**Small tracked robot for developers**

**Who and why**
- Programmers, university labs and schools want a small personal robot that drives indoors on tracks, turns a head towards people and runs their own code.
- We are a specialist maker selling through dealers, who also do the repairs.

**What it does**
- Shows a face on a screen, sees depth and colour, hears, speaks, and signals its state in coloured light.
- Senses obstacles ahead and behind. Works over Wi-Fi.

**Targets**
- 100 robots a year.
- At most 240 mm wide, 260 mm long and 430 mm high at any head angle. Mass 3 kg.
- Drives at 0.25 m/s, turns on the spot on hard floors and short carpet, and crosses 10 mm door sills.
- Head tilts at least 25° up and 15° down, at 100°/s.
- Runs 3 hours at an average of 17 W.
- Survives a 50 N push on the head's face, side or back, and 100 N on a front corner from a table leg.
- Dry rooms only.
- A dealer changes the battery with a screwdriver, without opening the body.

**Must fit**
- Our two processor boards: 85 × 54 mm, M2.5 holes on 77 × 31.5 mm, 3 W and 4 W.
- Our 15 V, 4 A adapter with a 5.5 × 2.1 mm plug.
- Add-on boards by USB-C and a four-pole M8 serial plug.
- The battery must pass UN 38.3, since dealers ship it.

**Cost**
- 900 dollars for parts and assembly; at most 5,000 dollars for tooling in all.

**Shop**
- Ours is a small-series shop: milling, turning, sawing, sheet cutting and bending, 3D printing, painting and bench assembly. Outside firms supply mouldings, castings, rubber, springs, circuit boards and harnesses.

The designer's answer:

**What the brief asks of the structure**

At 3 kg the robot presses on the floor with 29 N. The hard cases are turning on carpet, a 50 N hand on a head that stands high on a neck, and 100 N on a bumper corner out beyond the chassis. With 100 robots a year and 5,000 dollars for tooling, each shape but the belt's must come from a drawing rather than a mould.

**Choosing the body and the drive**

| Question | Option | Outcome |
|---|---|---|
| Body | Moulded shells | Torso and head need several moulds; the tooling budget is gone |
| | Printed shells | A 190 × 180 × 110 mm torso with 2.5 mm walls takes about 290 cm³ of nylon, and the head comes on top; too dear |
| | Folded aluminium | Closes the Wi-Fi antennas in |
| | **Slotted acrylic sheets** | No tooling, open to radio and air; chosen |
| Motors | One at the front, one at the rear | The front one takes the speakers' place |
| | **End to end at the rear** | 2 × 65 mm in the 136 mm between their mounting faces; chosen |
| Ground contact | Idler to sprocket, 131 mm | Turning takes nearly all the rated torque |
| | **Two road wheels, 71 mm apart** | Turning takes about half; chosen |

**Turning on the spot**

With friction of 1.0 and the load at the ends of the contact, turning takes 29.4 N × 71/2 mm = 1.04 N m. The belts are 167 mm apart, so each pulls 6.3 N. At the sprocket's 25 mm pitch radius that is 0.16 N m, against 0.3 rated and 0.9 peak. A 131 mm contact would ask 0.29 N m and leave nothing for the belt's own losses. The road wheels therefore stand half a millimetre lower than idler and sprocket.

At 120 rpm, 15 pockets at 10.5 mm pitch give 0.315 m/s.

**A belt that bends both ways**

Standoffs at 61 mm height tie the two track plates together. The top run would pass through them, so a 31.5 mm roller presses it down underneath. The belt then bends backwards, at 18.75 mm radius on its ply. With 2 mm of rubber on each side of the ply, its faces strain 11%. A corded timing belt does not suit that, so I buy a moulded rubber band with one middle ply of nylon fabric and a central row of lugs that drive and guide it.

Solid idlers would weigh 129 g the pair. Turned out from both faces to a 5 mm web, they weigh 71 g. A jammed track pulls 36 N, so its two runs press the idler with 72 N. If half of that bears on 10 mm of one rim, 6.5 mm out from the web, the 3 mm wall sees 16 MPa, against about 60 for acetal.

The idler slides in slots, is pulled forward with 30 N and is clamped by one bolt from outside. The sprocket sits on the motor's hexagon hub at its inner end and on a 686 bearing at its outer end, so the gearbox does not carry the belt pull alone.

**Chassis and battery**

Floor, deck and inner track plates are 6 mm acrylic, tabbed together and screwed into steel nut plates in T-slots. Between floor and deck there are 37 mm; the pack with its pad needs 40. So it sinks into a hatch in the floor, on a tray that screws on from below, and 1.5 mm stay free above its strap. That also gives dealers their battery change: four screws and two plugs.

**Bumper corners**

The bumper reaches 88.5 mm from the centre, the inner track plates only 68. Ears on floor and shelf back it out to 84 mm. If the shelf's ear takes the whole load from the bumper's very end, its root sees 100 N × 20.5 mm on a 3 × 12 mm section: 28 MPa, against about 70 for cast acrylic. A filler round the range boards carries the knock past them.

**Neck and head**

Three 3 mm plates, 25 mm apart, rise from the torso. They are 33.5 mm deep at the waist. A 50 N push on the middle of the face, 66 mm above the waist with the head level, gives 3,300 N mm over three plates of 561 mm³ each: 2 MPa. With the head fully up it is 3 MPa. Further down, the slots for the cross ribs leave as little as 11 mm of sheet; that place is to be tested. Sideways the plates are soft, so ties join them at three heights. Over the 35 mm from the rear rib to the lowest tie, a third of 50 N bends each plate with about 6 MPa.

A standard metal-geared servo turns the head directly. It is rated at 0.45 N m and 120°/s. The head is estimated at 0.66 kg; it would have to hang 70 mm from the axis, as far as the face itself, to ask that much. I expect about 0.22 N m. The other side runs on a flanged ball bearing. A stop pin 20 mm from the axis takes 65 N if the servo stalls at 1.3 N m.

**How the pieces are made**

| Pieces | Material | Process |
|---|---|---|
| Chassis, bumper, torso, neck, head and visor plates, battery tray, light cover, range spacer | Black acrylic, 1.5, 2, 3 and 6 mm | Laser; some holes tapped or reamed; cemented plates annealed |
| Light surround | Opal acrylic | Laser |
| Motor plates | Aluminium 5052-H32 | Laser, tumbled |
| Nut plates | Stainless steel 304 | Laser, tapped |
| Sprockets | PA12 | Powder printed; bearing seat and hub socket milled |
| Display tray | PA12 | Powder printed |
| Idlers, rollers, road wheels | Acetal | Turned |
| Axles, stubs | Stainless steel 303 | Turned |
| Hubs, sleeves, standoffs, ties | Aluminium 6061-T6 | Turned; hubs sawn from hexagon bar |
| Pivot block | Aluminium 6061-T6 | Sawn, tapped |
| Pads and gaskets | Foam | Laser |
| Own circuit boards | FR4 | Reflow; leaded parts soldered after |

Laser cutting asks for flat parts that locate each other by tabs and crossing slots. Slot roots are rounded, because acrylic cracks from sharp corners. Plates that are cemented are first held at 80 °C for 4 hours, since cement crazes stressed edges. Screws that go into metal threads carry a nylon patch; liquid thread lock would craze the sheet.

**Power and leads**

The bought pack holds 11.1 V × 5.2 Ah = 58 Wh. Its lead passes a 7.5 A fuse and the main switch. The adapter gives 60 W; robot and charger together take about 17 + 19 W. While it is plugged in, the track drives stay off.

Leads to the head climb between the neck plates and pass the tilt axis in a loop. They end in keyed plugs. The leads of the two outer range boards run in a sleeve along the bumper's top.

**Building and repairing it**

1. Cement the torso and head lattices.
2. Fit motors and wheels to the inner track plates, and close them round deck, floor, shelf and port plate.
3. Lay on the belts together with the idlers, add the outer plates, tension the idlers.
4. Screw the torso on from below, then fit bumper and chest.
5. Fit servo and pivot block, lower the head over the neck, fasten it, and add the face with its screen and cameras.
6. Fit the battery last.

A belt comes off after six screws in the outer plate, which takes the sprocket's stub with it. The main processor leaves through the head's open underside, once the head is off the neck.

**Check against the brief**

- **Seeing, hearing, signalling: met.** It has a display, a depth sensor, a colour camera, microphones, speakers, a chest light, Wi-Fi antennas, and three range sensors in front and one behind.
- **Size: met.** 215 mm wide over the screw heads, 230 mm long, 386 mm high with the head fully up, against 240, 260 and 430.
- **Mass: missed.** The sum of the pieces is about 3.20 kg against 3 kg. Turning then takes 0.17 N m, which the motors still give. Before release 0.20 kg must come out, first from the deck and track plates, with the saving and the loss of strength worked out, or the buyer must accept the excess. The model does not have this saving yet.
- **Speed: to be tested.** 0.315 m/s at 120 rpm on 11.1 V; belt losses and a nearly empty pack take some of that. At 9 V only 0.255 m/s is left before any loss, against 0.25, so a faster gear ratio must be worked out.
- **Turning: to be tested,** above all on carpet. Where the pile lets idler and sprocket touch, the torque rises towards that of the long contact: 0.31 N m at 3.20 kg, just over the rated 0.3. How long the motors bear that is still to be worked out.
- **10 mm sill: to be tested.** The belt meets it before the plates do. Between the road wheels only belt tension holds the band up, so the plates, 7 mm above the ground, may rub on a narrow sill. If they do, a third road wheel has to go in between.
- **Tilt: range met,** 30° up and 20° down, against 25° and 15°. The speed is the servo's rating, 120°/s; to be tested with the head on.
- **Running time: met with a new pack,** 58 Wh / 17 W = 3.4 h. Once the pack has lost about 12% of its capacity, it falls below 3 hours and is due for a change.
- **50 N on the head: to be tested.** In the head, the foot of the back wall is the worst place, at an estimated 24 MPa; the neck's rib slots are not worked out. Standing free, the robot tips at about 11 N from the side, so the fall needs a test too.
- **100 N on a corner: to be tested.** The shelf's ear is worked out above; strip, filler and slots are not.
- **Dry rooms: met.** It has foam gaskets and shielded bearings, but no seal against water.
- **Battery change: met,** from below with a screwdriver.
- **Processor boards, adapter, add-on plugs: met.** Each has its mounting or socket.
- **UN 38.3: to be tested** by the pack's supplier.
- **Cost and tooling: not costed.** Laser-cut sheet, printed nylon, bar stock and bought drives serve both aims; the belt needs a mould. Before release, quotes must show 900 dollars for parts and assembly and 5,000 for tooling.

Some weak spots stay open. A jammed track can pull 36 N, more than the 30 N that tension the idler, so lugs may jump before the controller cuts the motor after half a second; a lower current limit or a tighter belt must be worked out. Without power the head sinks onto its stop. There is no emergency button, only the main switch at the rear. Whether the buyer agrees to these two has yet to be asked.

design.py (build123d, millimetres) builds the pieces and their assembly, and ends with product, the parts list, where each made piece names the folder of its shop programs. Its other words: bodies: what moves as one, the first standing still; joins: how the copies of a body hold; joints: a tree, each at 0 in the pose drawn; couples: gears, screws, belts and cables; rolls: how it runs on the floor; cables: drawn only; order: each copy with the way it comes from, and how far; show: about six seconds of the product at work; along: threaded on before the wire is fixed; yearly: how many are made in a year; spec: the ratings, loads, sizes and flows of such a product; drives: what moves each axis. Part 1 of 4:

FILE: design.py
"""Misty I: a tracked personal robot whose body is an egg crate of laser-cut acrylic."""

import functools
import math

from build123d import *


# ---- Sheets, holes and joints
THIN, THICK, PLAY = 3, 6, 0.2  # sheets are measured and sorted to within 0.1
M2_HOLE, M3_HOLE, M4_HOLE, M3_HEAD_HOLE = 2.2, 3.4, 4.5, 6.4
LEAD_IN = 0.6  # on the tips of tabs and the mouths of crossing slots
ROOT_RELIEF, ROOT_ROUND = 0.8, 0.3  # radii in the roots of crossing slots and of the fins' slots
ANNEAL = (80, 4, 15)  # plates that are cemented are first held flat at 80 C for 4 hours and cooled by 15 K an hour
NUT_PLATE, NUT_LUG, NUT_SEAT, SCREW_SLOT = (10, 2.66), 1.5, 5, 11.5  # M3 nut plates (width, thickness) hang in T-slots by their lugs
WASHER, PCB = 0.8, 1.6
SIDES = (1, -1)  # the robot's left, then its right

# ---- Chassis; lengthwise outlines are (y, z)
HALF = 62  # to the inner face of each inner track plate
BAY = 31  # between the inner and the outer track plate
BAY_IN, BAY_OUT = HALF + THICK, HALF + THICK + BAY
FLOOR_Z, DECK_Z, WALL_TOP, WALL_FOOT = 27, 70, 82, 7
FLOOR_TOP, DECK_TOP = FLOOR_Z + THICK, DECK_Z + THICK
FLOOR_Y, DECK_Y = (-123, 37), (-109, 88)
FLOOR_TABS, FLOOR_SCREWS = ((-58, -36), (-22, -2)), (-102, 10)
DECK_TABS, DECK_SCREWS = ((-52, -28), (52, 78)), (-72, 18)
WALL_FRONT = ((-94, WALL_TOP), (-102, 77), (-108, 60), (-111, 35), (-106, 24), (-97, 14), (-83, WALL_FOOT))
WALL_REAR = ((68, WALL_FOOT), (77, 13), (82, 23), (86, 33), (91, 46), (92, 66), (90, 78), (83, WALL_TOP))  # inside the track, which meets a sill first
TEARDROP = ((-69, 7), (-90, 15), (-98, 35), (-90, 56), (-62, 73), (-25, 78), (8, 72), (43, 57), (68, 42), (75, 27), (70, 13), (57, 7))
PORT_Y, PORT_FOOT, PORT_TAB, PORT_Z = 82, 32, (44, 62), 57  # rear port plate
SWITCH_X, JACK_X, FUSE_X = -42, 33, 50
DECK_WAYS = ((-44, 20, -71, -59), (-42, 42, 30, 44))  # cable openings

# ---- Tracks
TRACK_X, TRACK_WIDTH = BAY_IN + BAY / 2, 25
# Each track is moulded in natural rubber, with a middle row of lugs that drives and guides it. It has no cords: one ply of nylon fabric
# lies in the middle of the band and keeps the pitch, so it bends both ways. Its faces strain 11% on the roller and 8% on the sprocket.
LUG, LUG_WIDTH, LUG_PITCH, LUGS, POCKETS = (5.3, 3.5, 2.5), 12, 10.5, 43, 15  # root, tip and height of a lug
BAND, TREAD, TREAD_RIB, TREAD_WIDTH, SHOULDER_R = 4, 1, 1.8, 19, 3
PLY = BAND / 2  # above the band's inner face
IDLER, SPROCKET, ROLLER = (-73, 33), (58, 28.5), (-17, 45)  # the idler stands where the belt is taut
IDLER_D, SPROCKET_D, ROLLER_D, WHEEL_WIDTH = 55, round(POCKETS * LUG_PITCH / math.pi - 2 * PLY, 1), 31.5, 23
POCKET = (6.2, 3.8)  # the sprocket's pocket at the rim and at its floor
IDLER_RECESS = (10, 21.5, 9)  # turned out of both faces of the idler: inner and outer radius, and depth
ROAD_WHEELS, ROAD_WHEEL_D, ROAD_WHEEL_BORE = ((-41, 13), (30, 13)), 16, 6.5  # half a millimetre lower than idler and sprocket, so that the robot turns on a short base
IDLER_SLOT, ROLLER_TRAVEL = (-88, -71.5), 8
FINE_CUT = 4.3  # the narrowest opening in thick sheet
IDLER_BOLT, T_NUT, T_NUT_TONGUE, T_NUT_WAY = 50, (10, 9, 3), (5, 2), 15  # the idler's bolt and nut, its tongue, and room for a finger behind it
STANDOFFS = ((-36, 61), (0, 61))
STANDOFF_D, STANDOFF_THREAD, STANDOFF_DRILL, M3_CORE = 6.35, 8, 11, 2.5  # 1/4 inch bar
BEARING = (6, 13, 5)  # 686: bore, outside, width
JOURNAL_D, WHEEL_SEAT = 6.005, 12.96  # k5 journal; press seat in plastic
STUB_D, STUB_FLOAT, END_PLAY, IDLER_SEAT_DEPTH = 5.99, 1, 0.3, 5.1  # the stub slides in its bearing; the idler floats 0.1 each way
STUB_AF, STUB_CHAMFER = 7.94, 30  # 5/16 inch hexagon bar, and the angle on its corners
AXLE_COLLAR, AXLE_BORE, WHEEL_BORE, ROLLER_BORE, ROLLER_LENGTH = 7.94, 3.2, 11, 9.7, BAY - 2 * END_PLAY
CLAMP_D, SLEEVE_BORE, SLEEVE_LENGTH = 9.525, 6.1, (BAY - WHEEL_WIDTH) / 2  # 3/8 inch faces bridge the tensioning slots
MOTOR_D, MOTOR_LENGTH, MOTOR_HOLES, MOTOR_BOSS, SHAFT_D, SHAFT_FLAT = 25, 65, 17, 7, 4, 1.5  # 25 mm gearmotor face
SHAFT_LENGTH, SHAFT_CHAMFER = 12, 0.5
MOTOR_PLATE, MOTOR_PLATE_T, MOTOR_PLATE_HOLES = 36, 1.9, 26
HUB_AF, HUB_LENGTH, HUB_X, SET_SCREW_X = 12.7, 13, BAY_IN + 5, BAY_IN + 8.5
HUB_SOCKET, SOCKET_RELIEF = HUB_AF - 0.08, 2  # the hexagon is pressed into a milled socket, whose corners are relieved for the cutter
SET_SCREW, SET_SCREWS = 4, ((0, SHAFT_FLAT), (120, SHAFT_D / 2))  # length; angle from the flat and radius of the tip: both lie sunk in the hub
HUB_DEPTH, HUB_DRILL = BAY_IN + SHAFT_LENGTH - HUB_X, SHAFT_D - 0.2  # the shaft's end stops on the floor of the hub's bore
WHEEL_X = TRACK_X - WHEEL_WIDTH / 2

# ---- Bumper and rangefinders
BUMPER_Y, BUMPER_Z, BUMPER_HALF, BUMPER_SCREW_X = FLOOR_Y[0], (26, 51), 87, 38
STRIP, STRIP_WAIST = (177, 21), (18, 58, 2)
RANGE_X, RANGE_Z, RANGE_BOARD, RANGE_HOLES, RANGE_GAP = (-77.5, 0, 77.5), 42, (18, 13), 12.7, 1.5
RANGE_WINDOW, RANGE_PLUG_WAY = (7, 4.5), (6, 10)
SHELF_Z, SHELF_REAR, SHELF_EAR, SHELF_NOSE = 48, -95, -100, (37, 59)
FLOOR_NOSE, BRACE_X, FLOOR_BRACE, SHELF_BRACE = 20, 84, (10.5, 6), (12, 5)  # floor and shelf back the bumper's corners: depth at root and tip
RANGE_FOAM = 2  # the gasket in front of each board, before it is squeezed

# ---- Battery, speakers and drive board
BATTERY, BATTERY_Y, PAD, STRAP = (69, 56, 38), -4, 2, (20, 1.5)
HATCH, TRAY, PACK_OUTLET = (BATTERY[0] + 4, 62), (102, 72), (-24, 19)
HATCH_PAD = (14, THICK, 3)  # the pack squeezes it to 2
PULL_Y, PULL_HOLE, PULL_TAB = -47, 16, 26  # the tray is pulled out by a finger
TRAY_SCREWS = [(x, BATTERY_Y + y) for x in (-44, 44) for y in (-26, 26)]
SPEAKERS, SPEAKER_D, SPEAKER_HOLES = ((-27, -76), (27, -76)), 36, 43
DRIVE_BOARD, DRIVE_BOARD_Y, DRIVE_HOLES, SPACER = (78, 76), -14, (70, 68), 4
DRIVE_BOARD_Z = DECK_TOP + SPACER
DRIVE_SCREWS = [(i * DRIVE_HOLES[0] / 2, DRIVE_BOARD_Y + j * DRIVE_HOLES[1] / 2) for i in SIDES for j in SIDES]
SOCKETS = {"battery": (0, 31), "left motor": (19, 32), "right motor": (-19, 32), "head": (12.5, -32), "servo": (25, -32), "light": (0.5, -33),
           "range 1": (-34, -21), "range 2": (-24.5, -33), "range 3": (-11, -33), "range 4": (-34, -6), "serial": (-34, 8), "feed": (34, 16.25)}  # on the drive board
CHARGER, CHARGER_Z, CHARGER_SCREWS, LONG_SPACER = (56, 24), 56, ((21, 0), (-21, 0)), 15  # behind the port plate
CHARGER_SOCKETS = {"Jack": (23, 7.7), "Charge": (-12, 7.5), "Adapter": (11.8, 7.5)}
LAMPS, LAMP_D, LAMP_SPACER = ((3, 9.3), (-3, 9.3)), 3, 13.5  # "charging" and "full" stand on the charger's back and look through the port plate

# ---- Connectors
JST = {"VH": (3.96, 3.9, 8.5, 11), "XH": (2.5, 4.9, 5.8, 7), "PH": (2, 3.9, 4.5, 6), "SH": (1, 3, 2.9, 4.3)}  # pitch, length beyond the end pins, width, height
SOCKET_WALL, SOCKET_FLOOR, PLUG_RISE, PLUG_GRIP = 0.6, 1.5, 1.5, 0.02
CONNECTORS = {"Battery": ("VH", 2), "Motor": ("XH", 6), "Head": ("XH", 4), "Servo": ("XH", 3), "Light": ("PH", 3), "Range": ("PH", 5),
              "Range board": ("SH", 5), "Serial": ("PH", 4), "Jack": ("VH", 2), "Charge": ("XH", 3), "Adapter": ("XH", 4),
              "Feed": ("XH", 5)}  # the adapter lead's end on the drive board: a blank fifth pole keeps it out of the head's socket
BUILT_IN = {"Gearmotor": ("PH", 6), "Processor": ("PH", 7), "Audio": ("PH", 4), "USB port": ("PH", 5), "Microphone": ("SH", 5), "Fan": ("PH", 2),
            "Speaker": ("PH", 2), "Servo case": ("PH", 3)}  # their sockets are parts of bought units
FLAT_CABLE, FLAT_SOCKET, FLAT_DEPTH, FLAT_WAY = (11.5, 0.4), (16, 2, 5), 3, (14, 3)  # 22 ways at 0.5; its socket, its depth in that, and its slot in a plate

# ---- Torso: the cross ribs fan out from one line above the head
FAN, FAN_STEP = (-59, 365), 10
NECK_X, LONG_RIB_X = 25, 49.5
RIB_XS = (-LONG_RIB_X, -NECK_X, 0, NECK_X, LONG_RIB_X)
RIB_TOPS, RIB_BAND, RIB_LAP, RIB_WINDOW = (162.5, 175.5, 187.5), 20, 11, 42
FINS = (((86, 82.5), (91, 87), (89.5, 105), (84, 127), (78, 141)),
        ((93, 85), (98, 91), (97, 111), (92.5, 133), (83, 151)),
        ((89, 90), (95, 100), (96, 120), (91, 141), (82, 160)))  # (x, z), from the foot up
FIN_TIPS, FIN_SHOULDER = (146, 162, 172), 7
RIB_CORNERS = (((65, 159), (56, 162.5)), ((63, 173.5), (54, 175.5)), ((60, 185), (48, 187.5)))
BACK_PLATE = ((20, 197), (38, 195), (49, 187), (56, 173), (60, 148), (61, 118), (57, 104), (48, 100))
BACK_TABS, BACK_ENDS = ((114, 130), (156, 172)), (186, 106)
BACK_PORT_X, BACK_PORT_Z, BACK_PORT_LENGTH, USB_PORT_D, SERIAL_PORT_D = NECK_X / 2, 143, 16, 12, 8  # for add-on boards
SPINE_FRONT = ((-91, 149), (-75, 157), (-59, 163), (-26, 176))
SPINE_REAR = ((5, 187), (22, 192), (35, 191))
ARCH = ((-74, 120), (28, 150), (56, DECK_TOP))
RIB_TABS, RIB_SCREWS, DRIVER_WAY = ((DECK_Y[0], -98), (78, DECK_Y[1])), (-86, 31), 7
NECK_FRONT = ((-19, 181), (-17, 192), (-17, 208), (-20, 222), (-29, 231), (-35, 240))
NECK_TOP = ((-35, 290), (-31, 297), (-20, 299), (-8, 295), (5, 287))
NECK_REAR = ((23, 238), (24, 230), (18, 221), (16.5, 209), (21, 197), (35, 192))
TIES, TIE_LENGTH = ((2, 223), (1, 254), (-2, 282)), NECK_X - THIN
NECK_WAY = (-6, 236)  # where the head's leads are tied to the neck
SIDE_X, SIDE_LEAN = 96.6, 9  # the side plate's middle where it would meet the floor
SIDE_EDGE = ((-83, 71), (-89, 78), (-89, 98), (-84, 121), (-74, 142), (-59, 157), (-32, 169), (-2, 178), (20, 180), (41, 175), (58, 160), (66, 136), (66, 100), (62, 79), (55, 75))
SIDE_FOOT = ((26, 81), (-6, 84), (-38, 82), (-64, 76))

# ---- Chest; (x, s), with s up the plate
CHEST, CHEST_LEAN = (-119, 60), 11
CHEST_EDGE = ((34, 89), (50, 86), (60, 74), (65, 50), (67, 26), (64, 11), (56, 3))
CHEST_FEET, CHEST_FOOT_S, CHEST_SCREWS, CHEST_TOP_Z = (40, 56), -12, ((-12, 78), (12, 78)), 141
CLEAT = (2 * NECK_X + THIN + 6, 12)
LIGHT_S, SURROUND, COVER, COVER_T, LIGHT_HOLES = 47, (54, 34, 5), (44, 22, 2), 2, (38, 17)
LED_X, LED_WINDOW, BRACKET = 3.7, (5, 4.5), (7.5, 9.7, 12, 7)
LIGHT_BOARD, LIGHT_SOCKET_X = (44, 23), 10
LIGHT_SCREWS = [(i * LIGHT_HOLES[0] / 2, j * LIGHT_HOLES[1] / 2) for i in SIDES for j in SIDES]

# ---- Tilt joint
TILT_AXIS, POSE, TILT_UP, TILT_DOWN, OVERRUN = (-20, 278), 16, 30, 20, 3
SERVO, SERVO_OFFSET, SERVO_HOLES, SERVO_EAR = (20, 40.5), 10, (10, 48), 2.5  # standard servo
SERVO_SCREWS = [(TILT_AXIS[0] + i * SERVO_HOLES[0] / 2, TILT_AXIS[1] - SERVO_OFFSET + j * SERVO_HOLES[1] / 2) for i in SIDES for j in SIDES]
CLEAT_FOOT = ((9, 250), (-9, 239), (-35, 239))  # the servo cleat follows the neck's top
HORN_D, HORN_PCD, HORN_SPIGOT, HORN_SEAT, STOP_R = 20, 14, (7, 1.5), 7.1, 20
PIVOT_BEARING, SHOULDER, PIVOT_SHIMS = (5, 11, 5), 8, (1, 1.8)  # F685 bearing between two shims, picked to leave 0.1 each way
PIVOT_BLOCK, BLOCK_END, STOP_SLOT = 15.875, 7, 5.8  # 5/8 inch square bar
STOP_PIN = (5, 5)  # diameter and length: it has no head and ends inside the cheek, so nothing passes behind the head's side
PIVOT_SEAT = 11.11  # 7/16 inch reamer; the bearing is bonded in
NECK_FACE = NECK_X + THIN / 2

# ---- Head; (x, d, h): d behind the face, h above the middle of the display
PIVOT = (70, 3)
FACE = ((0, 73), (24, 71.5), (45, 66.5), (57, 58), (66, 43), (72, 20), (74.5, -3), (73, -23), (67, -38), (55, -47), (33, -51), (0, -52))
FACE_WINDOW, SURROUND_WINDOW = (103, 65, 4), (99, 60, 3)  # face plate, surround and gasket step down to the display
LIT_AREA, DISPLAY, GASKET = (95, 54), (105.5, 67, 5), 2
GASKET_FOAM = 3  # before it is squeezed
FACE_SCREWS = [(i * x, h) for x, h in ((65, 34), (65.5, -24.5)) for i in SIDES]
DISPLAY_SCREWS = ((-34, -37.5), (34, -37.5), (0, 37.5))
TRAY_RIM, TRAY_FLOOR, BOSS_D, BOSS_HEIGHT, PILOT, BOSS_PILOT = (108.6, 70.4), 2, 8, 5, 2.3, 1.7
VISOR = ((56, 33), (63, 40), (64, 51), (57, 62), (42, 69), (23, 72), (0, 73))
VISOR_WINDOW, VISOR_GAP, OPTICS_H = (92, 21), 15, 51.5
VISOR_SCREWS = [(i * x, h) for x, h in ((57, 39.5), (18, 67.5)) for i in SIDES]
MASK_WINDOW, LENS_HOLE = (-27, 8, 19), 9  # in the visor's second layer: from and to in x, and height
DEPTH_BAR, DEPTH_LENSES, DEPTH_SCREW_X, PROJECTOR_X = (102, 19, 10), (-34, 41), 30, -21
CAMERA = (13, 17, 4)  # its lens holder; the camera stands in front of the depth sensor's blank middle
CAMERA_BOARD, CAMERA_SPACER, CAMERA_HOLE_X, CAMERA_HOLE_H, CAMERA_LEAD_H = (27.5, 1.2), 12, 4, 67.5, 62.5  # it hangs on two spacers above the sensor
MICROPHONE_XS, MICROPHONE_H, SOUND_PORT = (-35, 0, 35), 37.5, 1.5  # three microphones listen through pin holes under the visor's window
MICROPHONE_BOARD, MICROPHONE_LEAD_X, MICROPHONE_WAY = (80, 7, 2.6), 17.5, (9, 4)  # with its foam tape; the way passes its plug
PROCESSOR, PROCESSOR_HOLES, VISION_H = (85, 54), (77, (23, -8.5)), 4  # 96Boards CE outline and M2.5 holes
HEAD_FAN = (3, 235)
HEAD_SIDE_X, CHEEK_X, CREST_XS = 55, 44.5, (-26, 0, 26)  # inner faces; the crests' middles
HEAD_RIBS = (dict(top=((0, 75), (24, 73.5), (42, 69.5), (HEAD_SIDE_X, 62)), tips=(56, -38), fin=((66, 46), (72, 28), (74.5, 8), (74, -8), (71, -25), (65, -35)), foot=-44, lap=54, slots=-1),
             dict(top=((0, 74.5), (22, 73), (40, 69), (HEAD_SIDE_X, 61)), tips=(55, -34), fin=((66, 45), (71, 28), (73.5, 10), (72, -8), (67, -24)), foot=-40, lap=54, slots=-1),
             dict(top=((0, 74), (22, 72), (41, 66), (HEAD_SIDE_X, 56)), tips=(49, 5), fin=((63, 38), (65.5, 24), (64, 12)), foot=-4, lap=30, slots=1))  # slots: open downward (-1) or upward (1)
HEAD_OPENING, CREST_LAP = 48, 63
HEAD_SIDE = ((52, 63.5), (86, 61), (108, 55), (127, 42), (139, 20), (143, -2), (136, -20), (122, -33), (102, -41), (73, -44), (40, -45.5))
HEAD_SIDE_FRONT, HEAD_WINDOWS, PIVOT_ACCESS = (60, -46), ((12, 31, 10, 42), (50, 68, 20, 41)), (21, STOP_PIN[0] + 0.5)
CHEEK = ((50, 67), (90, 64), (114, 56), (131, 41), (141, 16), (141, -8), (130, -29), (105, -41), (70, -46))
CHEEK_FRONT, CHEEK_TABS, CHEEK_BITE = (65, -47), ((48, 58), (-45, -39)), (31, -36.5, 38)
CREST, CREST_FOOT, CREST_TAB = ((6, 71), (35, 75.5), (65, 75), (92, 73.5), (106, 68), (111, 61), (110, 56)), 56, (60, 67)
HEAD_SHELF_H, HEAD_SHELF_D, HEAD_SHELF_TABS, MAIN_D = 41, (43, 101), ((46, 60), (84, 98)), 72  # the main processor hangs under the shelf
MAIN_H = HEAD_SHELF_H - SPACER
WIRE, LEAD, BUNDLE, BUNDLE_X, HEAD_TIE_H, HEAD_TIE_RISE = 1.5, 2.5, 7.5, 12, 22, 5  # four wires or three leads lie side by side in a tie
FRAME_BACK = 2 * THIN
DISPLAY_BACK = FRAME_BACK + GASKET + DISPLAY[2]
VISION_D = DISPLAY_BACK + TRAY_FLOOR + BOSS_HEIGHT
PROCESSOR_SCREWS = [(i * PROCESSOR_HOLES[0] / 2, row) for i in SIDES for row in PROCESSOR_HOLES[1]]
SOCKET_ROW, REAR_ROW, USB_C, USB_ROW, USB_WAY = 23, -13.5, (8.4, 2.6), 12, (16, 10)  # the processors' sockets
LINK_X, MICROPHONE_X, AUDIO_X, USB_PORT_X, DISPLAY_CABLE = -26, 6, -8, -20, (22, -27)
CHIP, FAN_SINK = (16, 16, 1.4), (30, 7)  # the fan is as high again as its sink
USB_LENGTH, USB_LOOP = 22, 84.5
ANTENNA, ANTENNA_WAY = (101, 14), (94, 27)

CUT, BASE = Mode.SUBTRACT, (Align.CENTER, Align.CENTER, Align.MIN)
HANG = (Align.CENTER, Align.CENTER, Align.MAX)


def sin(angle):
    return math.sin(math.radians(angle))


def cos(angle):
    return math.cos(math.radians(angle))


def tan(angle):
    return math.tan(math.radians(angle))


# ---- Sketch features


def outline(*path, mode=Mode.ADD):
    """A closed outline: a point is reached by a straight line, a list of points by a smooth curve through them."""
    edges, here = [], path[0]
    for step in (*path[1:], path[0]):
        if isinstance(step, list):
            edges.append(Edge.make_spline([Vector(p) for p in (here, *step)]))
            here = step[-1]
        elif math.dist(here, step) > 1e-6:
            edges.append(Edge.make_line(here, step))
            here = step
    face = Face(Wire(edges))
    add(face if face.normal_at().Z > 0 else -face, mode=mode)


def flipped(points):
    """The other half of a symmetric outline, running back."""
    return [(-u, v) for u, v in reversed(points)]


def panel(u0, u1, v0, v1, radius=0, mode=CUT):
    with Locations(((u0 + u1) / 2, (v0 + v1) / 2)):
        if radius:
            RectangleRounded(abs(u1 - u0), abs(v1 - v0), radius, mode=mode)
        else:
            Rectangle(abs(u1 - u0), abs(v1 - v0), mode=mode)


def mortise(u0, u1, v0, v1):
    """The opening for a tab of that size."""
    panel(min(u0, u1) - PLAY / 2, max(u0, u1) + PLAY / 2, min(v0, v1) - PLAY / 2, max(v0, v1) + PLAY / 2)


def holes(points, d):
    with Locations(*[tuple(p) for p in points]):
        Circle(d / 2, mode=CUT)


def tenon(root, tip, low, high, along=Axis.X):
    """A tab from root to tip, between low and high, with its tip chamfered."""
    (low, high), heel = sorted((low, high)), tip - math.copysign(LEAD_IN, tip - root)
    points = [(root, low), (heel, low), (tip, low + LEAD_IN), (tip, high - LEAD_IN), (heel, high), (root, high)]
    outline(*[p if along == Axis.X else p[::-1] for p in points])


def crossing_slot(sketch, root, heading):
    """A slot for a crossing plate, from its root out through the edge in the direction heading (degrees), with its root relieved and its mouth flared."""
    place, half, wide = Pos(*root) * Rot(0, 0, heading), (THIN + PLAY) / 2, (THIN + PLAY) / 2 + 3 * LEAD_IN
    flanks = [place * Edge.make_line((0, side * half), (250, side * half)) for side in SIDES]
    mouths = [min(flank.intersect(sketch.face()).edges(), key=lambda edge: edge.distance_to(flank @ 0)).length for flank in flanks]
    left, right = [[(ROOT_RELIEF, side * half), (mouth - 2 * LEAD_IN, side * half), (mouth + 4 * LEAD_IN, side * wide), (max(mouths) + THIN, side * wide)] for side, mouth in zip(SIDES, mouths)]
    with Locations(place):
        outline(*left, *right[::-1], mode=CUT)
        with Locations((ROOT_RELIEF, 0)):
            SlotCenterToCenter(THIN, 2 * ROOT_RELIEF, rotation=90, mode=CUT)


def nut_slot(point, inward):
    """A T-slot for an M3 screw and its nut plate, running from a point on the edge in the direction inward (degrees). Its loaded corners are relieved."""
    half = (NUT_PLATE[0] + PLAY) / 2
    with Locations(Pos(*point) * Rot(0, 0, inward)):
        panel(-1, SCREW_SLOT, -M3_HOLE / 2, M3_HOLE / 2)
        panel(NUT_SEAT, NUT_SEAT + NUT_PLATE[1] + PLAY, -half, half)
        holes([(NUT_SEAT + 0.3, side * (half - 0.3)) for side in SIDES], 1.2)


def fan_at(fan, angle, height):
    """Where the middle of a fanned rib lies at that height."""
    return fan[0] + (fan[1] - height) * tan(angle)


def fan_slot(fan, angle, low, high, width=THIN + PLAY):
    """The slot for a fanned rib, between two heights."""
    with Locations(Pos(fan_at(fan, angle, 0), 0) * Rot(0, 0, angle)):
        panel(-width / 2, width / 2, low / cos(angle), high / cos(angle), ROOT_ROUND)


def leaning(points, angle):
    """Points given by their height, laid flat on a plate that leans by that angle."""
    return [(u, v / cos(angle)) for u, v in points]


def turned(*profile):
    """A half section (radius, z), ready to revolve about z."""
    with BuildSketch(Plane.XZ) as section:
        outline(*profile)
    return section.sketch


# ---- Chassis


def axle_holes():
    """The holes and the roller's slot, which the inner and the outer track plate share."""
    holes(STANDOFFS + ROAD_WHEELS, M3_HOLE)
    with Locations((ROLLER[0], ROLLER[1] - ROLLER_TRAVEL / 2)):
        SlotCenterToCenter(ROLLER_TRAVEL, FINE_CUT, rotation=90, mode=CUT)


T_NUT_RUN = (IDLER_SLOT[0] - T_NUT[0] / 2, IDLER_SLOT[1] + T_NUT[0] / 2 + 0.5)
MOTOR_PLATE_SCREWS = [(i * MOTOR_PLATE_HOLES / 2, j * MOTOR_PLATE_HOLES / 2) for i in SIDES for j in SIDES]
WALL_SCREWS = [(y, FLOOR_Z + THICK / 2) for y in FLOOR_SCREWS] + [(y, DECK_Z + THICK / 2) for y in DECK_SCREWS]


def make_inner_track_plate():
    with BuildPart() as part:
        with BuildSketch():
            outline(WALL_FRONT[0], list(WALL_FRONT[1:]), WALL_REAR[0], list(WALL_REAR[1:]))
            axle_holes()
            panel(*T_NUT_RUN, *[IDLER[1] + side * (T_NUT_TONGUE[0] + PLAY) / 2 for side in SIDES], 1)  # keeps the idler's nut from turning
            holes(WALL_SCREWS, M3_HOLE)
            with Locations(SPROCKET):
                Circle((MOTOR_D + 2 * PLAY) / 2, mode=CUT)
                holes(MOTOR_PLATE_SCREWS, M3_HOLE)
            for tab in FLOOR_TABS:
                mortise(*tab, FLOOR_Z, FLOOR_TOP)
            for tab in DECK_TABS:
                mortise(*tab, DECK_Z, DECK_TOP)
            mortise(PORT_Y, PORT_Y + THIN, *PORT_TAB)
            holes([(PORT_Y + THIN / 2, sum(PORT_TAB) / 2)], FINE_CUT)  # where the beam pierces
            mortise(BUMPER_Y, SHELF_EAR, SHELF_Z, SHELF_Z + THIN)
        extrude(amount=THICK)
    return part.part


def make_outer_track_plate():
    with BuildPart() as part:
        with BuildSketch():
            outline(TEARDROP[0], list(TEARDROP[1:]))
            axle_holes()
            with Locations((sum(IDLER_SLOT) / 2, IDLER[1])):
                SlotCenterToCenter(IDLER_SLOT[1] - IDLER_SLOT[0], FINE_CUT, mode=CUT)
            holes([SPROCKET], M3_HOLE)
        extrude(amount=THICK)
    return part.part


TORSO_SCREWS = [(side * LONG_RIB_X, y) for side in SIDES for y in RIB_SCREWS]
SPEAKER_SCREWS = [(x, y + j * SPEAKER_HOLES / 2) for x, y in SPEAKERS for j in SIDES]


def bumper_brace(side, x, depths):
    """An ear that runs from x out behind the bumper's corner."""
    outline((side * x, BUMPER_Y), (side * x, BUMPER_Y + depths[0]), (side * (BRACE_X - 1), BUMPER_Y + depths[1]), (side * BRACE_X, BUMPER_Y + depths[1] - 1), (side * BRACE_X, BUMPER_Y))


def make_floor():
    with BuildPart() as part:
        with BuildSketch():
            panel(-HALF, HALF, *FLOOR_Y, mode=Mode.ADD)
            tenon(BUMPER_Y, BUMPER_Y - THIN, -FLOOR_NOSE, FLOOR_NOSE, Axis.Y)
            for side in SIDES:
                bumper_brace(side, HALF, FLOOR_BRACE)
                for tab in FLOOR_TABS:
                    tenon(side * HALF, side * BAY_IN, *tab)
                for y in FLOOR_SCREWS:
                    nut_slot((side * HALF, y), 90 + side * 90)
                nut_slot((side * BUMPER_SCREW_X, BUMPER_Y), 90)
                panel(side * (HALF - T_NUT_WAY), side * (HALF + 5), T_NUT_RUN[0] - 0.5, T_NUT_RUN[1] + 0.5, 3)  # room for the idler's nut
                holes([(side * LONG_RIB_X, RIB_SCREWS[0])], DRIVER_WAY)  # the torso's four screws are reached from below
                with Locations((side * LONG_RIB_X, RIB_SCREWS[1] + 5)):
                    SlotCenterToCenter(10, DRIVER_WAY, rotation=90, mode=CUT)
            panel(-HATCH[0] / 2, HATCH[0] / 2, BATTERY_Y - HATCH[1] / 2, FLOOR_Y[1] + 5, 3)  # open behind, for the pack's plugs and leads
            panel(-PULL_TAB / 2, PULL_TAB / 2, PULL_Y - PULL_TAB / 2, BATTERY_Y, 5)  # room for the finger that pulls the tray
            with Locations(*SPEAKERS):
                for x, length in ((-10, 18), (0, 28), (10, 18)):  # sound slots
                    with Locations((x, 0)):
                        SlotOverall(length, 5, rotation=90, mode=CUT)
            holes(TRAY_SCREWS + SPEAKER_SCREWS, 3)  # tapped M3
        extrude(amount=THICK)
    return part.part


def make_deck():
    with BuildPart() as part:
        with BuildSketch():
            panel(-HALF, HALF, *DECK_Y, 2, Mode.ADD)
            for side in SIDES:
                for tab in DECK_TABS:
                    tenon(side * HALF, side * BAY_IN, *tab)
                for y in DECK_SCREWS:
                    nut_slot((side * HALF, y), 90 + side * 90)
            for x in RIB_XS:
                for tab in RIB_TABS:
                    mortise(x - THIN / 2, x + THIN / 2, *tab)
            holes(TORSO_SCREWS, M3_HOLE)
            for way in DECK_WAYS:
                panel(*way, 5)
            holes(DRIVE_SCREWS, 3)  # tapped M3
        extrude(amount=THICK)
    return part.part


def nut_plate(sheet):
    """Its lugs rest on a sheet of that thickness and bring the thread to the sheet's middle."""
    half = NUT_PLATE[0] / 2
    with BuildPart() as part:
        with BuildSketch():
            tenon(sheet / 2, -THICK / 2, -half, half, Axis.Y)
            panel(-half - NUT_LUG, half + NUT_LUG, sheet / 2, sheet / 2 + 2, mode=Mode.ADD)
            holes([(0, 0)], 3)  # tapped M3
        extrude(amount=NUT_PLATE[1])
    return part.part


def make_chassis_nut():
    return nut_plate(THICK)


def make_rib_nut():
    return nut_plate(THIN)


RANGE_SCREWS = [(i * RANGE_HOLES / 2, 0) for i in SIDES]


def make_port_plate():
    with BuildPart() as part:
        with BuildSketch():
            panel(-HALF, HALF, PORT_FOOT, DECK_Z - PLAY, 2, Mode.ADD)
            for side in SIDES:
                tenon(side * HALF, side * BAY_IN, *PORT_TAB)
            with Locations((SWITCH_X, PORT_Z)):
                Rectangle(19.2, 12.9, mode=CUT)  # snap-in rocker switch
            holes([(JACK_X, PORT_Z)], 8.2)
            holes([(FUSE_X, PORT_Z)], 12.3)
            holes([(x, CHARGER_Z) for x, _ in CHARGER_SCREWS], M3_HOLE)
            holes([(x, CHARGER_Z + y) for x, y in LAMPS], LAMP_D + 2 * PLAY)
            with Locations((0, RANGE_Z)):
                RectangleRounded(*RANGE_WINDOW, 1, mode=CUT)
                holes(RANGE_SCREWS, M2_HOLE)
        extrude(amount=THIN)
    return part.part


def make_bumper_plate():
    with BuildPart() as part:
        with BuildSketch():
            panel(-BUMPER_HALF, BUMPER_HALF, *BUMPER_Z, 8, Mode.ADD)
            mortise(-FLOOR_NOSE, FLOOR_NOSE, BUMPER_Z[0], FLOOR_TOP)
            for side in SIDES:
                mortise(side * SHELF_NOSE[0], side * SHELF_NOSE[1], SHELF_Z, BUMPER_Z[1])
                holes([(side * BUMPER_SCREW_X, FLOOR_Z + THICK / 2)], M3_HOLE)
            with Locations(*[(x, RANGE_Z) for x in RANGE_X]):
                RectangleRounded(*RANGE_PLUG_WAY, 1, mode=CUT)
                holes(RANGE_SCREWS, M2_HOLE)
        extrude(amount=THIN)
    return part.part


def strip_outline():
    near, far, rise = STRIP_WAIST
    foot = -STRIP[1] / 2
    SlotOverall(*STRIP)
    for side in SIDES:
        outline((side * (near - 8), foot - 1), (side * (near - 8), foot), (side * (near + 4), foot + rise), (side * (far - 3), foot + rise),
                (side * (far + 3), foot), (side * (far + 3), foot - 1), mode=CUT)


def make_bumper_strip():
    with BuildPart() as part:
        with BuildSketch():
            strip_outline()
            with Locations(*[(x, 0) for x in RANGE_X]):
                RectangleRounded(*RANGE_WINDOW, 1, mode=CUT)
                holes(RANGE_SCREWS, 2)  # tapped M2
        extrude(amount=THICK)
    return part.part


def make_bumper_filler():  # it lies round the range boards and takes a knock from the strip past them to the plate
    wide, high = (size + 2 * PLAY for size in RANGE_BOARD)
    with BuildPart() as part:
        with BuildSketch():
            strip_outline()
            panel(-BRACE_X + 1, BRACE_X - 1, -STRIP[1], STRIP[1], mode=Mode.INTERSECT)
            with Locations(*[(x, 0) for x in RANGE_X]):
                RectangleRounded(wide, high, 1, mode=CUT)
        extrude(amount=THIN)
    return part.part


def chest_back(z):
    """The y of the chest plate's back at that height."""
    return CHEST[0] + (z - CHEST[1]) * tan(CHEST_LEAN) + THIN / cos(CHEST_LEAN)


def make_bumper_shelf():
    with BuildPart() as part:
        with BuildSketch():
            panel(-HALF, HALF, BUMPER_Y, SHELF_REAR, mode=Mode.ADD)
            panel(-BAY_IN, BAY_IN, BUMPER_Y, SHELF_EAR, mode=Mode.ADD)
            for side in SIDES:
                bumper_brace(side, BAY_IN, SHELF_BRACE)
                tenon(BUMPER_Y, BUMPER_Y - THIN, side * SHELF_NOSE[0], side * SHELF_NOSE[1], Axis.Y)
                mortise(side * CHEST_FEET[0], side * CHEST_FEET[1], chest_back(SHELF_Z) - THIN / cos(CHEST_LEAN), chest_back(SHELF_Z + THIN))
        extrude(amount=THIN)
    return part.part


def make_range_spacer(thick=RANGE_GAP):
    with BuildPart() as part:
        with BuildSketch():
            RectangleRounded(*RANGE_BOARD, 1)
            RectangleRounded(7.4, 10, 0.5, mode=CUT)
            holes(RANGE_SCREWS, M2_HOLE)
        extrude(amount=thick)
    return part.part


def make_range_gasket():
    return make_range_spacer(RANGE_FOAM)


def make_battery_tray():
    with BuildPart() as part:
        with BuildSketch():
            panel(-PULL_TAB / 2, PULL_TAB / 2, PULL_Y - PULL_TAB / 2, BATTERY_Y, 8, Mode.ADD)
            holes([(0, PULL_Y)], PULL_HOLE)
            with Locations((0, BATTERY_Y)):
                RectangleRounded(*TRAY, 6)
                with Locations(*[(0, j * (BATTERY[1] + STRAP[1]) / 2) for j in SIDES]):
                    SlotOverall(STRAP[0] + 4, THIN, mode=CUT)
            holes(TRAY_SCREWS, M3_HOLE)
        extrude(amount=THIN)
    return part.part


def make_battery_pad():
    with BuildPart() as part:
        with BuildSketch():
            RectangleRounded(BATTERY[0] - 5, BATTERY[1] - 6, 4)
        extrude(amount=PAD)
    return part.part


def make_hatch_pad():
    with BuildPart() as part:
        Box(*HATCH_PAD, align=BASE)
    return part.part


# ---- Track drive


def make_motor_plate():
    with BuildPart() as part:
        with BuildSketch():
            RectangleRounded(MOTOR_PLATE, MOTOR_PLATE, 5)
            Circle((MOTOR_BOSS + PLAY) / 2, mode=CUT)
            holes(MOTOR_PLATE_SCREWS + [(i * MOTOR_HOLES / 2, 0) for i in SIDES], M3_HOLE)
        extrude(amount=MOTOR_PLATE_T)
    return part.part


def track_runs():
    """The line of the track's ply, from under the sprocket backward: (wheel, radius, from, to). A negative radius bends the other way."""
    wheels = [(SPROCKET, SPROCKET_D / 2 + PLY), (ROLLER, PLY - BAND - TREAD - ROLLER_D / 2), (IDLER, IDLER_D / 2 + PLY),
              *[(centre, ROAD_WHEEL_D / 2 + PLY) for centre in ROAD_WHEELS]]
    normals = []
    for (a, ra), (b, rb) in zip(wheels, wheels[1:] + wheels[:1]):
        heading = math.degrees(math.atan2(b[1] - a[1], b[0] - a[0]))
        normals.append((heading - math.degrees(math.acos((ra - rb) / math.dist(a, b))) + 180) % 360 - 180)
    return [(c, r, a, a + (b - a) % math.copysign(360, r)) for (c, r), a, b in zip(wheels, normals[-1:] + normals, normals)]


def track_line(out=0):
    """The closed line that runs so far outside the ply."""
    arcs = [Edge.make_three_point_arc(*[(c[0] + (r + out) * cos(t), c[1] + (r + out) * sin(t)) for t in (a, (a + b) / 2, b)]) for c, r, a, b in track_runs()]
    return [e for arc, after in zip(arcs, arcs[1:] + arcs[:1]) for e in (arc, Edge.make_line(arc @ 1, after @ 0))]


def along_track(count):
    """Evenly spaced places on the line of the ply, x along it and -y outward. The first lies under the sprocket's axis."""
    edges, places = track_line(), []
    length, (_, radius, start, _) = sum(e.length for e in edges), track_runs()[0]
    for k in range(count):
        run = (k * length / count - radius * math.radians(start + 90)) % length
        for edge in edges:
            if run <= edge.length:
                break
            run -= edge.length
        way = edge % (run / edge.length)
        places.append(Pos(edge @ (run / edge.length)) * Rot(0, 0, math.degrees(math.atan2(way.Y, way.X))))
    return places


def make_track():  # as it lies on its wheels
    (root, tip, height), back = LUG, BAND - PLY
    with BuildPart() as part:
        with BuildSketch():
            add(Face(Wire(track_line(back))))
        extrude(amount=TRACK_WIDTH / 2, both=True)
        fillet(part.edges().filter_by(Plane.XY), SHOULDER_R - PLAY)
        with BuildSketch():
            add(Face(Wire(track_line(-PLY))))
        extrude(amount=TRACK_WIDTH, both=True, mode=CUT)
        with BuildSketch(Plane.XY.offset(-TREAD_WIDTH / 2)):  # tread ribs
            with Locations(*along_track(3 * LUGS)):
                panel(-TREAD_RIB / 2, TREAD_RIB / 2, -back - TREAD, -1, mode=Mode.ADD)
        extrude(amount=TREAD_WIDTH)
        with BuildSketch(Plane.XY.offset(-LUG_WIDTH / 2)):  # drive and guide lugs
            with Locations(*along_track(LUGS)):
                Polygon((-root / 2, 0), (root / 2, 0), (root / 2, PLY - 0.3), (tip / 2, PLY + height), (-tip / 2, PLY + height), (-root / 2, PLY - 0.3), align=None)
        extrude(amount=LUG_WIDTH)
    return part.part


GROOVE = (LUG_WIDTH + 1, LUG[2] + 0.5)  # width and depth of the room for the lugs


def radial(angle):
    """A place whose z axis points away from the motor's shaft, at that angle from its flat."""
    return Rot(0, 0, angle) * Rot(-90, 0, 0)


def make_sprocket():  # its inner face stands back with the hub's, clear of the motor's screws
    radius, face, (mouth, floor) = SPROCKET_D / 2, HUB_X - WHEEL_X, POCKET
    with BuildPart() as part:
        with Locations((0, 0, face)):
            Cylinder(radius, WHEEL_WIDTH - face, align=BASE)
        chamfer(part.edges().filter_by(GeomType.CIRCLE), 0.8)
        with BuildSketch(Plane.XY.offset(WHEEL_WIDTH / 2)):
            with PolarLocations(radius, POCKETS, start_angle=-90):
                Polygon((0, -mouth / 2), (0.5, 0), (0, mouth / 2), (-GROOVE[1], floor / 2), (-GROOVE[1], -floor / 2), align=None)
        extrude(amount=GROOVE[0] / 2, both=True, mode=CUT)
        with BuildSketch(Plane.XY.offset(face)):
            RegularPolygon(HUB_SOCKET / 2, 6, major_radius=False)
            with PolarLocations(HUB_SOCKET / 2 / cos(30), 6):
                Circle(SOCKET_RELIEF / 2)
        extrude(amount=HUB_LENGTH, mode=CUT)
        with BuildSketch(Plane.XY.offset(face)):  # lead-in
            RegularPolygon(HUB_SOCKET / 2 + 0.5, 6, major_radius=False)
        extrude(amount=0.8, taper=45, mode=CUT)
        seat, shoulder = WHEEL_SEAT / 2, WHEEL_WIDTH - BEARING[2]
        revolve(turned((0, 0), (WHEEL_BORE / 2, 0), (WHEEL_BORE / 2, shoulder), (seat, shoulder), (seat, WHEEL_WIDTH - 0.4), (seat + 0.4, WHEEL_WIDTH), (0, WHEEL_WIDTH)), Axis.Z, mode=CUT)
        with Locations(*[Pos(0, 0, SET_SCREW_X - WHEEL_X) * radial(angle) for angle, _ in SET_SCREWS]):  # ways for the set screws and their key
            Cylinder((M3_HOLE + PLAY) / 2, radius + 1, align=BASE, mode=CUT)
    return part.part


def make_hub():
    with BuildPart() as part:
        with BuildSketch():
            RegularPolygon(HUB_AF / 2, 6, major_radius=False)
        extrude(amount=HUB_LENGTH)
        bore, flat, reamed = SHAFT_D / 2, HUB_AF / 2, HUB_DEPTH - SHAFT_CHAMFER
        revolve(turned((bore + 0.3, 0), (flat - 0.3, 0), (flat + 1.2, 1.5), (flat + 1.2, HUB_LENGTH - 1.5), (flat - 0.3, HUB_LENGTH), (0, HUB_LENGTH),
                       (0, HUB_DEPTH), (HUB_DRILL / 2, HUB_DEPTH), (HUB_DRILL / 2, reamed), (bore, reamed), (bore, 0.3)), Axis.Z, mode=Mode.INTERSECT)
        with Locations(*[Pos(0, 0, SET_SCREW_X - HUB_X) * radial(angle) for angle, _ in SET_SCREWS]):
            Cylinder(1.5, HUB_AF, align=BASE, mode=CUT)  # tapped M3
    return part.part


def make_idler():
    rim, seat, bore, end = IDLER_D / 2, WHEEL_SEAT / 2, WHEEL_BORE / 2, WHEEL_WIDTH / 2
    hub, wall, depth = IDLER_RECESS
    half = [(bore, end - IDLER_SEAT_DEPTH), (seat, end - IDLER_SEAT_DEPTH), (seat, end - 0.4), (seat + 0.4, end),
            (hub, end), (hub, end - depth), (wall, end - depth), (wall, end), (rim - 0.8, end), (rim, end - 0.8),
            (rim, GROOVE[0] / 2), (rim - GROOVE[1], GROOVE[0] / 2)]
    with BuildPart() as part:
        revolve(turned(*half, *[(r, -z) for r, z in reversed(half)]), Axis.Z)
    return part.part


def make_roller():
    with BuildPart() as part:
        Cylinder(ROLLER_D / 2, ROLLER_LENGTH)
        Cylinder(ROLLER_BORE / 2, ROLLER_LENGTH, mode=CUT)
        chamfer(part.edges().filter_by(GeomType.CIRCLE), 0.5)
    return part.part


def make_road_wheel():  # its rims run on the band beside the lugs
    rim, bore, end = ROAD_WHEEL_D / 2, ROAD_WHEEL_BORE / 2, ROLLER_LENGTH / 2
    half = [(bore, end - 0.5), (bore + 0.5, end), (rim - 0.5, end), (rim, end - 0.5), (rim, GROOVE[0] / 2), (rim - GROOVE[1], GROOVE[0] / 2)]
    with BuildPart() as part:
        revolve(turned(*half, *[(r, -z) for r, z in reversed(half)]), Axis.Z)
    return part.part


def tapped_rod(profile, length):
    """A turned rod from z = 0 with an M3 thread in each end."""
    core = M3_CORE / 2
    hole = [(0, STANDOFF_DRILL), (core, STANDOFF_DRILL - core / tan(59)), (core, STANDOFF_THREAD), (1.5, STANDOFF_THREAD), (1.5, 0)]
    with BuildPart() as part:
        revolve(turned(*hole, *profile, *[(r, length - z) for r, z in reversed(hole)]), Axis.Z)
    return part.part


def plain_rod(d):
    r = d / 2
    return tapped_rod([(r - 0.3, 0), (r, 0.3), (r, BAY - 0.3), (r - 0.3, BAY)], BAY)


def make_track_standoff():
    return plain_rod(STANDOFF_D)


def make_road_wheel_axle():
    return plain_rod(STANDOFF_D)


def make_roller_axle():
    return plain_rod(CLAMP_D)


STUB_LENGTH = SLEEVE_LENGTH + BEARING[2]
AXLE_LENGTH, JOURNAL = BAY - 2 * END_PLAY, STUB_LENGTH - END_PLAY


def make_idler_axle():  # short of the plates, so that the bolt through it clamps plates, sleeves and inner rings against the collar
    r, bore = JOURNAL_D / 2, AXLE_BORE / 2
    half = [(bore, 0.3), (bore + 0.3, 0), (r - 0.3, 0), (r, 0.3), (r, JOURNAL), (AXLE_COLLAR / 2, JOURNAL)]
    with BuildPart() as part:
        revolve(turned(*half, *[(x, AXLE_LENGTH - z) for x, z in reversed(half)]), Axis.Z)
    return part.part


def make_axle_sleeve():  # its nose bears on the inner ring only
    r, nose, bore = CLAMP_D / 2, AXLE_COLLAR / 2, SLEEVE_BORE / 2
    with BuildPart() as part:
        revolve(turned((bore, 0), (r, 0), (r, SLEEVE_LENGTH - (r - nose)), (nose, SLEEVE_LENGTH), (bore + 0.3, SLEEVE_LENGTH), (bore, SLEEVE_LENGTH - 0.3)), Axis.Z)
    return part.part


def make_sprocket_stub():  # tapped M3; a thin spanner holds its hexagon collar while the screw is tightened
    r, journal, face, rise = STUB_D / 2, BEARING[2] + STUB_FLOAT, STUB_AF / 2 - 0.1, tan(STUB_CHAMFER)
    with BuildPart() as part:
        with BuildSketch():
            RegularPolygon(STUB_AF / 2, 6, major_radius=False)
        extrude(amount=STUB_LENGTH)
        revolve(turned((1.5, 0), (r - 0.3, 0), (r, 0.3), (r, journal), (face, journal), (face + 1, journal + rise), (face + 1, STUB_LENGTH - rise), (face, STUB_LENGTH), (1.5, STUB_LENGTH)),
                Axis.Z, mode=Mode.INTERSECT)
    return part.part


# ---- Torso

BACK_ANGLE = 3 * FAN_STEP


def back_front(z):
    """The y of the back plate's front at that height."""
    return fan_at(FAN, BACK_ANGLE, z) - THIN / 2 / cos(BACK_ANGLE)


def lengthwise_rib(*top):
    """The outline that the five lengthwise plates share, with its tabs."""
    outline((chest_back(DECK_TOP), DECK_TOP), (chest_back(CHEST_TOP_Z), CHEST_TOP_Z), *top,
            (back_front(BACK_ENDS[1]), BACK_ENDS[1]), (back_front(BACK_ENDS[1]), DECK_TOP))
    for tab in RIB_TABS:
        tenon(DECK_TOP, DECK_Z, *tab, Axis.Y)
    for tab in BACK_TABS:
        with Locations(Pos(fan_at(FAN, BACK_ANGLE, 0), 0) * Rot(0, 0, BACK_ANGLE)):
            tenon(-THIN, THIN / 2, *[z / cos(BACK_ANGLE) for z in tab])


def cross_rib_slots(sketch):
    for k, top in enumerate(RIB_TOPS):
        crossing_slot(sketch, (fan_at(FAN, k * FAN_STEP, top - RIB_LAP), top - RIB_LAP), k * FAN_STEP - 90)

def make_long_rib():
    with BuildPart() as part:
        with BuildSketch() as sketch:
            lengthwise_rib([*SPINE_FRONT, *SPINE_REAR, (back_front(BACK_ENDS[0]), BACK_ENDS[0])])
            cross_rib_slots(sketch)
            for y in RIB_SCREWS:
                nut_slot((y, DECK_TOP), 90)
        extrude(amount=THIN)
    return part.part


def neck_plate(sketch):
    """A lengthwise rib that arches over the drive board and rises into the neck."""
    lengthwise_rib(list(SPINE_FRONT), list(NECK_FRONT), NECK_TOP[0], list(NECK_TOP[1:]), NECK_REAR[0], [*NECK_REAR[1:], (back_front(BACK_ENDS[0]), BACK_ENDS[0])])
    with BuildSketch(mode=Mode.PRIVATE) as arch:
        outline((ARCH[0][0], DECK_Z), *ARCH, (ARCH[-1][0], DECK_Z))
        fillet(arch.vertices().sort_by(Axis.Y)[-2:], 10)
    add(arch.sketch, mode=CUT)
    cross_rib_slots(sketch)
    with Locations(Pos(*CHEST) * Rot(0, 0, -CHEST_LEAN)):  # seat of the cleat
        panel(0, THIN + THICK, CHEST_SCREWS[0][1] - (CLEAT[1] + PLAY) / 2, CHEST_SCREWS[0][1] + (CLEAT[1] + PLAY) / 2)


def servo_window():
    with Locations((TILT_AXIS[0], TILT_AXIS[1] - SERVO_OFFSET)):
        RectangleRounded(SERVO[0] + 0.6, SERVO[1] + 0.6, 1.8, mode=CUT)


def make_left_neck_plate():
    with BuildPart() as part:
        with BuildSketch() as sketch:
            neck_plate(sketch)
            servo_window()
            holes([*SERVO_SCREWS, *TIES], M3_HOLE)
        extrude(amount=THIN)
    return part.part


def make_middle_neck_plate():
    with BuildPart() as part:
        with BuildSketch() as sketch:
            neck_plate(sketch)
            servo_window()
            holes(TIES, M3_HOLE)
            with Locations(Pos(*CHEST) * Rot(0, 0, -CHEST_LEAN)):  # room for the light board
                panel(-5, THIN + 16, LIGHT_S - 14, LIGHT_S + 21, 3)
        extrude(amount=THIN)
    return part.part


PIVOT_PINS = (TILT_AXIS, (TILT_AXIS[0], TILT_AXIS[1] - STOP_R))


def make_right_neck_plate():
    with BuildPart() as part:
        with BuildSketch() as sketch:
            neck_plate(sketch)
            holes(TIES, M3_HOLE)
            holes(PIVOT_PINS, M4_HOLE)
        extrude(amount=THIN)
    return part.part


def side_face(z, face):
    """The x of a side plate's outer (1) or inner (-1) face at that height."""
    return SIDE_X - z * tan(SIDE_LEAN) + face * THIN / 2 / cos(SIDE_LEAN)


def cross_rib(k):
    """A cross rib: an arch whose fins pass through the side plates, which bear on its shoulders."""
    angle, fin, tip, top = k * FAN_STEP, FINS[k], FIN_TIPS[k], RIB_TOPS[k]
    lift = THIN / 2 * sin(angle)  # a leaning plate's edge stands on one corner
    inner = [(side_face(z, -1) - lift * tan(SIDE_LEAN), z) for z in (tip, tip + FIN_SHOULDER)]
    foot = leaning([(HALF - 0.5, DECK_TOP + lift), (HALF - 0.5, fin[0][1]), fin[0]], angle)
    edge = leaning([*fin, (side_face(tip, 1), tip)], angle)
    corner = leaning([inner[1], *RIB_CORNERS[k]], angle)
    step = leaning(inner[:1], angle)
    with BuildPart() as part:
        with BuildSketch() as sketch:
            outline(*foot, edge[1:], *step, corner[0], corner[1:], flipped(corner)[0], flipped(corner)[1:], *flipped(step), flipped(edge)[0], flipped(edge)[1:], *flipped(foot))
            panel(-RIB_WINDOW, RIB_WINDOW, 0, (top - RIB_BAND) / cos(angle), 10)
            for x in RIB_XS:
                crossing_slot(sketch, (x, (top - RIB_LAP) / cos(angle)), 90)
        extrude(amount=THIN)
    return part.part


def make_front_cross_rib():
    return cross_rib(0)


def make_middle_cross_rib():
    return cross_rib(1)


def make_rear_cross_rib():
    return cross_rib(2)


def make_back_plate():
    edge = leaning(BACK_PLATE, BACK_ANGLE)
    with BuildPart() as part:
        with BuildSketch():
            outline(edge[0], edge[1:], flipped(edge)[0], flipped(edge)[1:])
            for x in RIB_XS:
                for tab in BACK_TABS:
                    mortise(x - THIN / 2, x + THIN / 2, *[z / cos(BACK_ANGLE) for z in tab])
            for side, d in zip(SIDES, (SERIAL_PORT_D, USB_PORT_D)):
                holes(leaning([(side * BACK_PORT_X, BACK_PORT_Z)], BACK_ANGLE), d + PLAY)
        extrude(amount=THIN)
    return part.part


def make_side_plate():
    edge, foot = leaning(SIDE_EDGE, SIDE_LEAN), leaning(SIDE_FOOT, SIDE_LEAN)
    fan = (FAN[0], FAN[1] / cos(SIDE_LEAN))
    with BuildPart() as part:
        with BuildSketch():
            outline(edge[0], edge[1:], [*foot, edge[0]])
            for k, tip in enumerate(FIN_TIPS):
                angle = math.degrees(math.atan(cos(SIDE_LEAN) * tan(k * FAN_STEP)))
                fan_slot(fan, angle, 0, (tip + 0.4) / cos(SIDE_LEAN), THIN + PLAY + k * 0.08)
        extrude(amount=THIN)
    return part.part


def make_chest_plate():
    edge, (near, far) = list(CHEST_EDGE), CHEST_FEET
    foot = [(far, CHEST_FOOT_S + LEAD_IN), (far - LEAD_IN, CHEST_FOOT_S), (near + LEAD_IN, CHEST_FOOT_S), (near, CHEST_FOOT_S + LEAD_IN), (near, 0)]
    with BuildPart() as part:
        with BuildSketch():
            outline(edge[0], edge[1:], *foot, *flipped(foot), flipped(edge)[0], flipped(edge)[1:])
            holes(CHEST_SCREWS, M3_HOLE)
            with Locations((0, LIGHT_S)):
                RectangleRounded(30, 17, 2, mode=CUT)  # room for the LEDs
                holes(LIGHT_SCREWS, M2_HOLE)
        extrude(amount=THIN)
    return part.part


def make_chest_cleat():
    with BuildPart() as part:
        with BuildSketch():
            RectangleRounded(*CLEAT, 1)
            holes([(x, 0) for x, _ in CHEST_SCREWS], 3)  # tapped M3
        extrude(amount=THICK)
    return part.part


def make_servo_cleat():  # it doubles the left neck plate round the servo's window; the two upper ties locate it
    with BuildPart() as part:
        with BuildSketch():
            outline(NECK_TOP[0], list(NECK_TOP[1:]), *CLEAT_FOOT)
            servo_window()
            holes(TIES[1:], STANDOFF_D + PLAY)
            holes(SERVO_SCREWS, 3)  # tapped M3
        extrude(amount=THICK)
    return part.part


def make_light_surround():
    with BuildPart() as part:
        with BuildSketch():
            RectangleRounded(*SURROUND)
            holes(LIGHT_SCREWS, M2_HOLE)
        extrude(amount=THIN)
    return part.part


def make_light_cover():
    toe, inner, outer, high = BRACKET
    with BuildPart() as part:
        with BuildSketch():
            RectangleRounded(*COVER)
            holes(LIGHT_SCREWS, M2_HOLE)
            for side in SIDES:
                with BuildSketch(mode=Mode.PRIVATE) as bracket:
                    panel(side * toe, side * outer, -high, high, mode=Mode.ADD)
                    fillet(bracket.vertices().group_by(Axis.X)[-1 if side > 0 else 0], 3)
                    panel(0, side * inner, -high + 2, high - 2, 1)
                add(bracket.sketch, mode=CUT)
                with Locations((side * LED_X, 0)):
                    RectangleRounded(*LED_WINDOW, 0.6, mode=CUT)
        extrude(amount=COVER_T)
    return part.part


def make_neck_tie():  # tapped M3 at both ends
    r, core = STANDOFF_D / 2, M3_CORE / 2
    half = [(core, STANDOFF_THREAD), (1.5, STANDOFF_THREAD), (1.5, 0), (r - 0.3, 0), (r, 0.3)]
    with BuildPart() as part:
        revolve(turned(*half, *[(x, TIE_LENGTH - z) for x, z in reversed(half)]), Axis.Z)
    return part.part


def make_pivot_block():  # pivot and stop pin bear on each other through it, and spare the neck plate
    with BuildPart() as part:
        with BuildSketch():
            panel(-PIVOT_BLOCK / 2, PIVOT_BLOCK / 2, -STOP_R - BLOCK_END, BLOCK_END, mode=Mode.ADD)
            holes([(0, 0), (0, -STOP_R)], 4)  # tapped M4
        extrude(amount=PIVOT_BLOCK)
    return part.part


# ---- Head


def face_outline():
    level = [Vector(1, 0), Vector(-1, 0)]  # at the chin and at the crown
    halves = [Edge.make_spline([Vector(p) for p in half], tangents=ends, scale=False) for half, ends in ((FACE[::-1], level), (flipped(FACE[::-1]), level[::-1]))]
    add(Face(Wire(halves)))


def tray_outline(more=0, mode=Mode.ADD):
    """The display tray seen from the front: a rectangle with three ears."""
    RectangleRounded(TRAY_RIM[0] + 2 * more, TRAY_RIM[1] + 2 * more, 1.5 + more, mode=mode)
    with Locations(*DISPLAY_SCREWS):
        Circle(BOSS_D / 2 + more, mode=mode)


DEPTH_SCREWS = [(i * DEPTH_SCREW_X, OPTICS_H) for i in SIDES]
CAMERA_SCREWS = [(i * CAMERA_HOLE_X, CAMERA_HOLE_H) for i in SIDES]
SOUND_PORTS = [(x, MICROPHONE_H) for x in MICROPHONE_XS]


def visor_ways(top):
    """Openings behind the visor: the camera's flat cable steps down behind the depth sensor, and the microphones' lead passes below it."""
    panel(-FLAT_WAY[0] / 2, FLAT_WAY[0] / 2, OPTICS_H - FLAT_WAY[1] / 2, top, 1)
    with Locations((MICROPHONE_LEAD_X, MICROPHONE_H)):
        RectangleRounded(*MICROPHONE_WAY, 1, mode=CUT)


def make_face_plate():
    with BuildPart() as part:
        with BuildSketch():
            face_outline()
            RectangleRounded(*FACE_WINDOW, mode=CUT)
            holes([*FACE_SCREWS, *DISPLAY_SCREWS, *VISOR_SCREWS], M3_HOLE)
            holes(DEPTH_SCREWS, M3_HEAD_HOLE)
            visor_ways(CAMERA_HOLE_H + 2.5)  # also for the heads of the camera's screws
        extrude(amount=THIN)
    return part.part


def make_face_frame():
    with BuildPart() as part:
        with BuildSketch():
            face_outline()
            tray_outline(0.3, CUT)
            holes(FACE_SCREWS, M3_HOLE)
            holes(VISOR_SCREWS, M3_HEAD_HOLE)
            panel(-FLAT_WAY[0] / 2, FLAT_WAY[0] / 2, 0, OPTICS_H + FLAT_WAY[1], 2)  # the camera's flat cable comes off with the face
            panel(*[MICROPHONE_LEAD_X + i * MICROPHONE_WAY[0] / 2 for i in SIDES], 0, MICROPHONE_H + MICROPHONE_WAY[1] / 2, 1)  # so does the microphones' lead
            for x, h in VISOR_SCREWS[2:]:
                panel(x - M3_HEAD_HOLE / 2, x + M3_HEAD_HOLE / 2, h, h + 10)
            for side in SIDES:
                for tab in CHEEK_TABS:
                    mortise(side * CHEEK_X, side * (CHEEK_X + THIN), *tab)
            for x in CREST_XS:
                mortise(x - THIN / 2, x + THIN / 2, *CREST_TAB)
        extrude(amount=THIN)
    return part.part


def make_display_surround():
    with BuildPart() as part:
        with BuildSketch():
            tray_outline()
            RectangleRounded(*SURROUND_WINDOW, mode=CUT)
            holes(DISPLAY_SCREWS, M3_HOLE)
        extrude(amount=THIN)
    return part.part
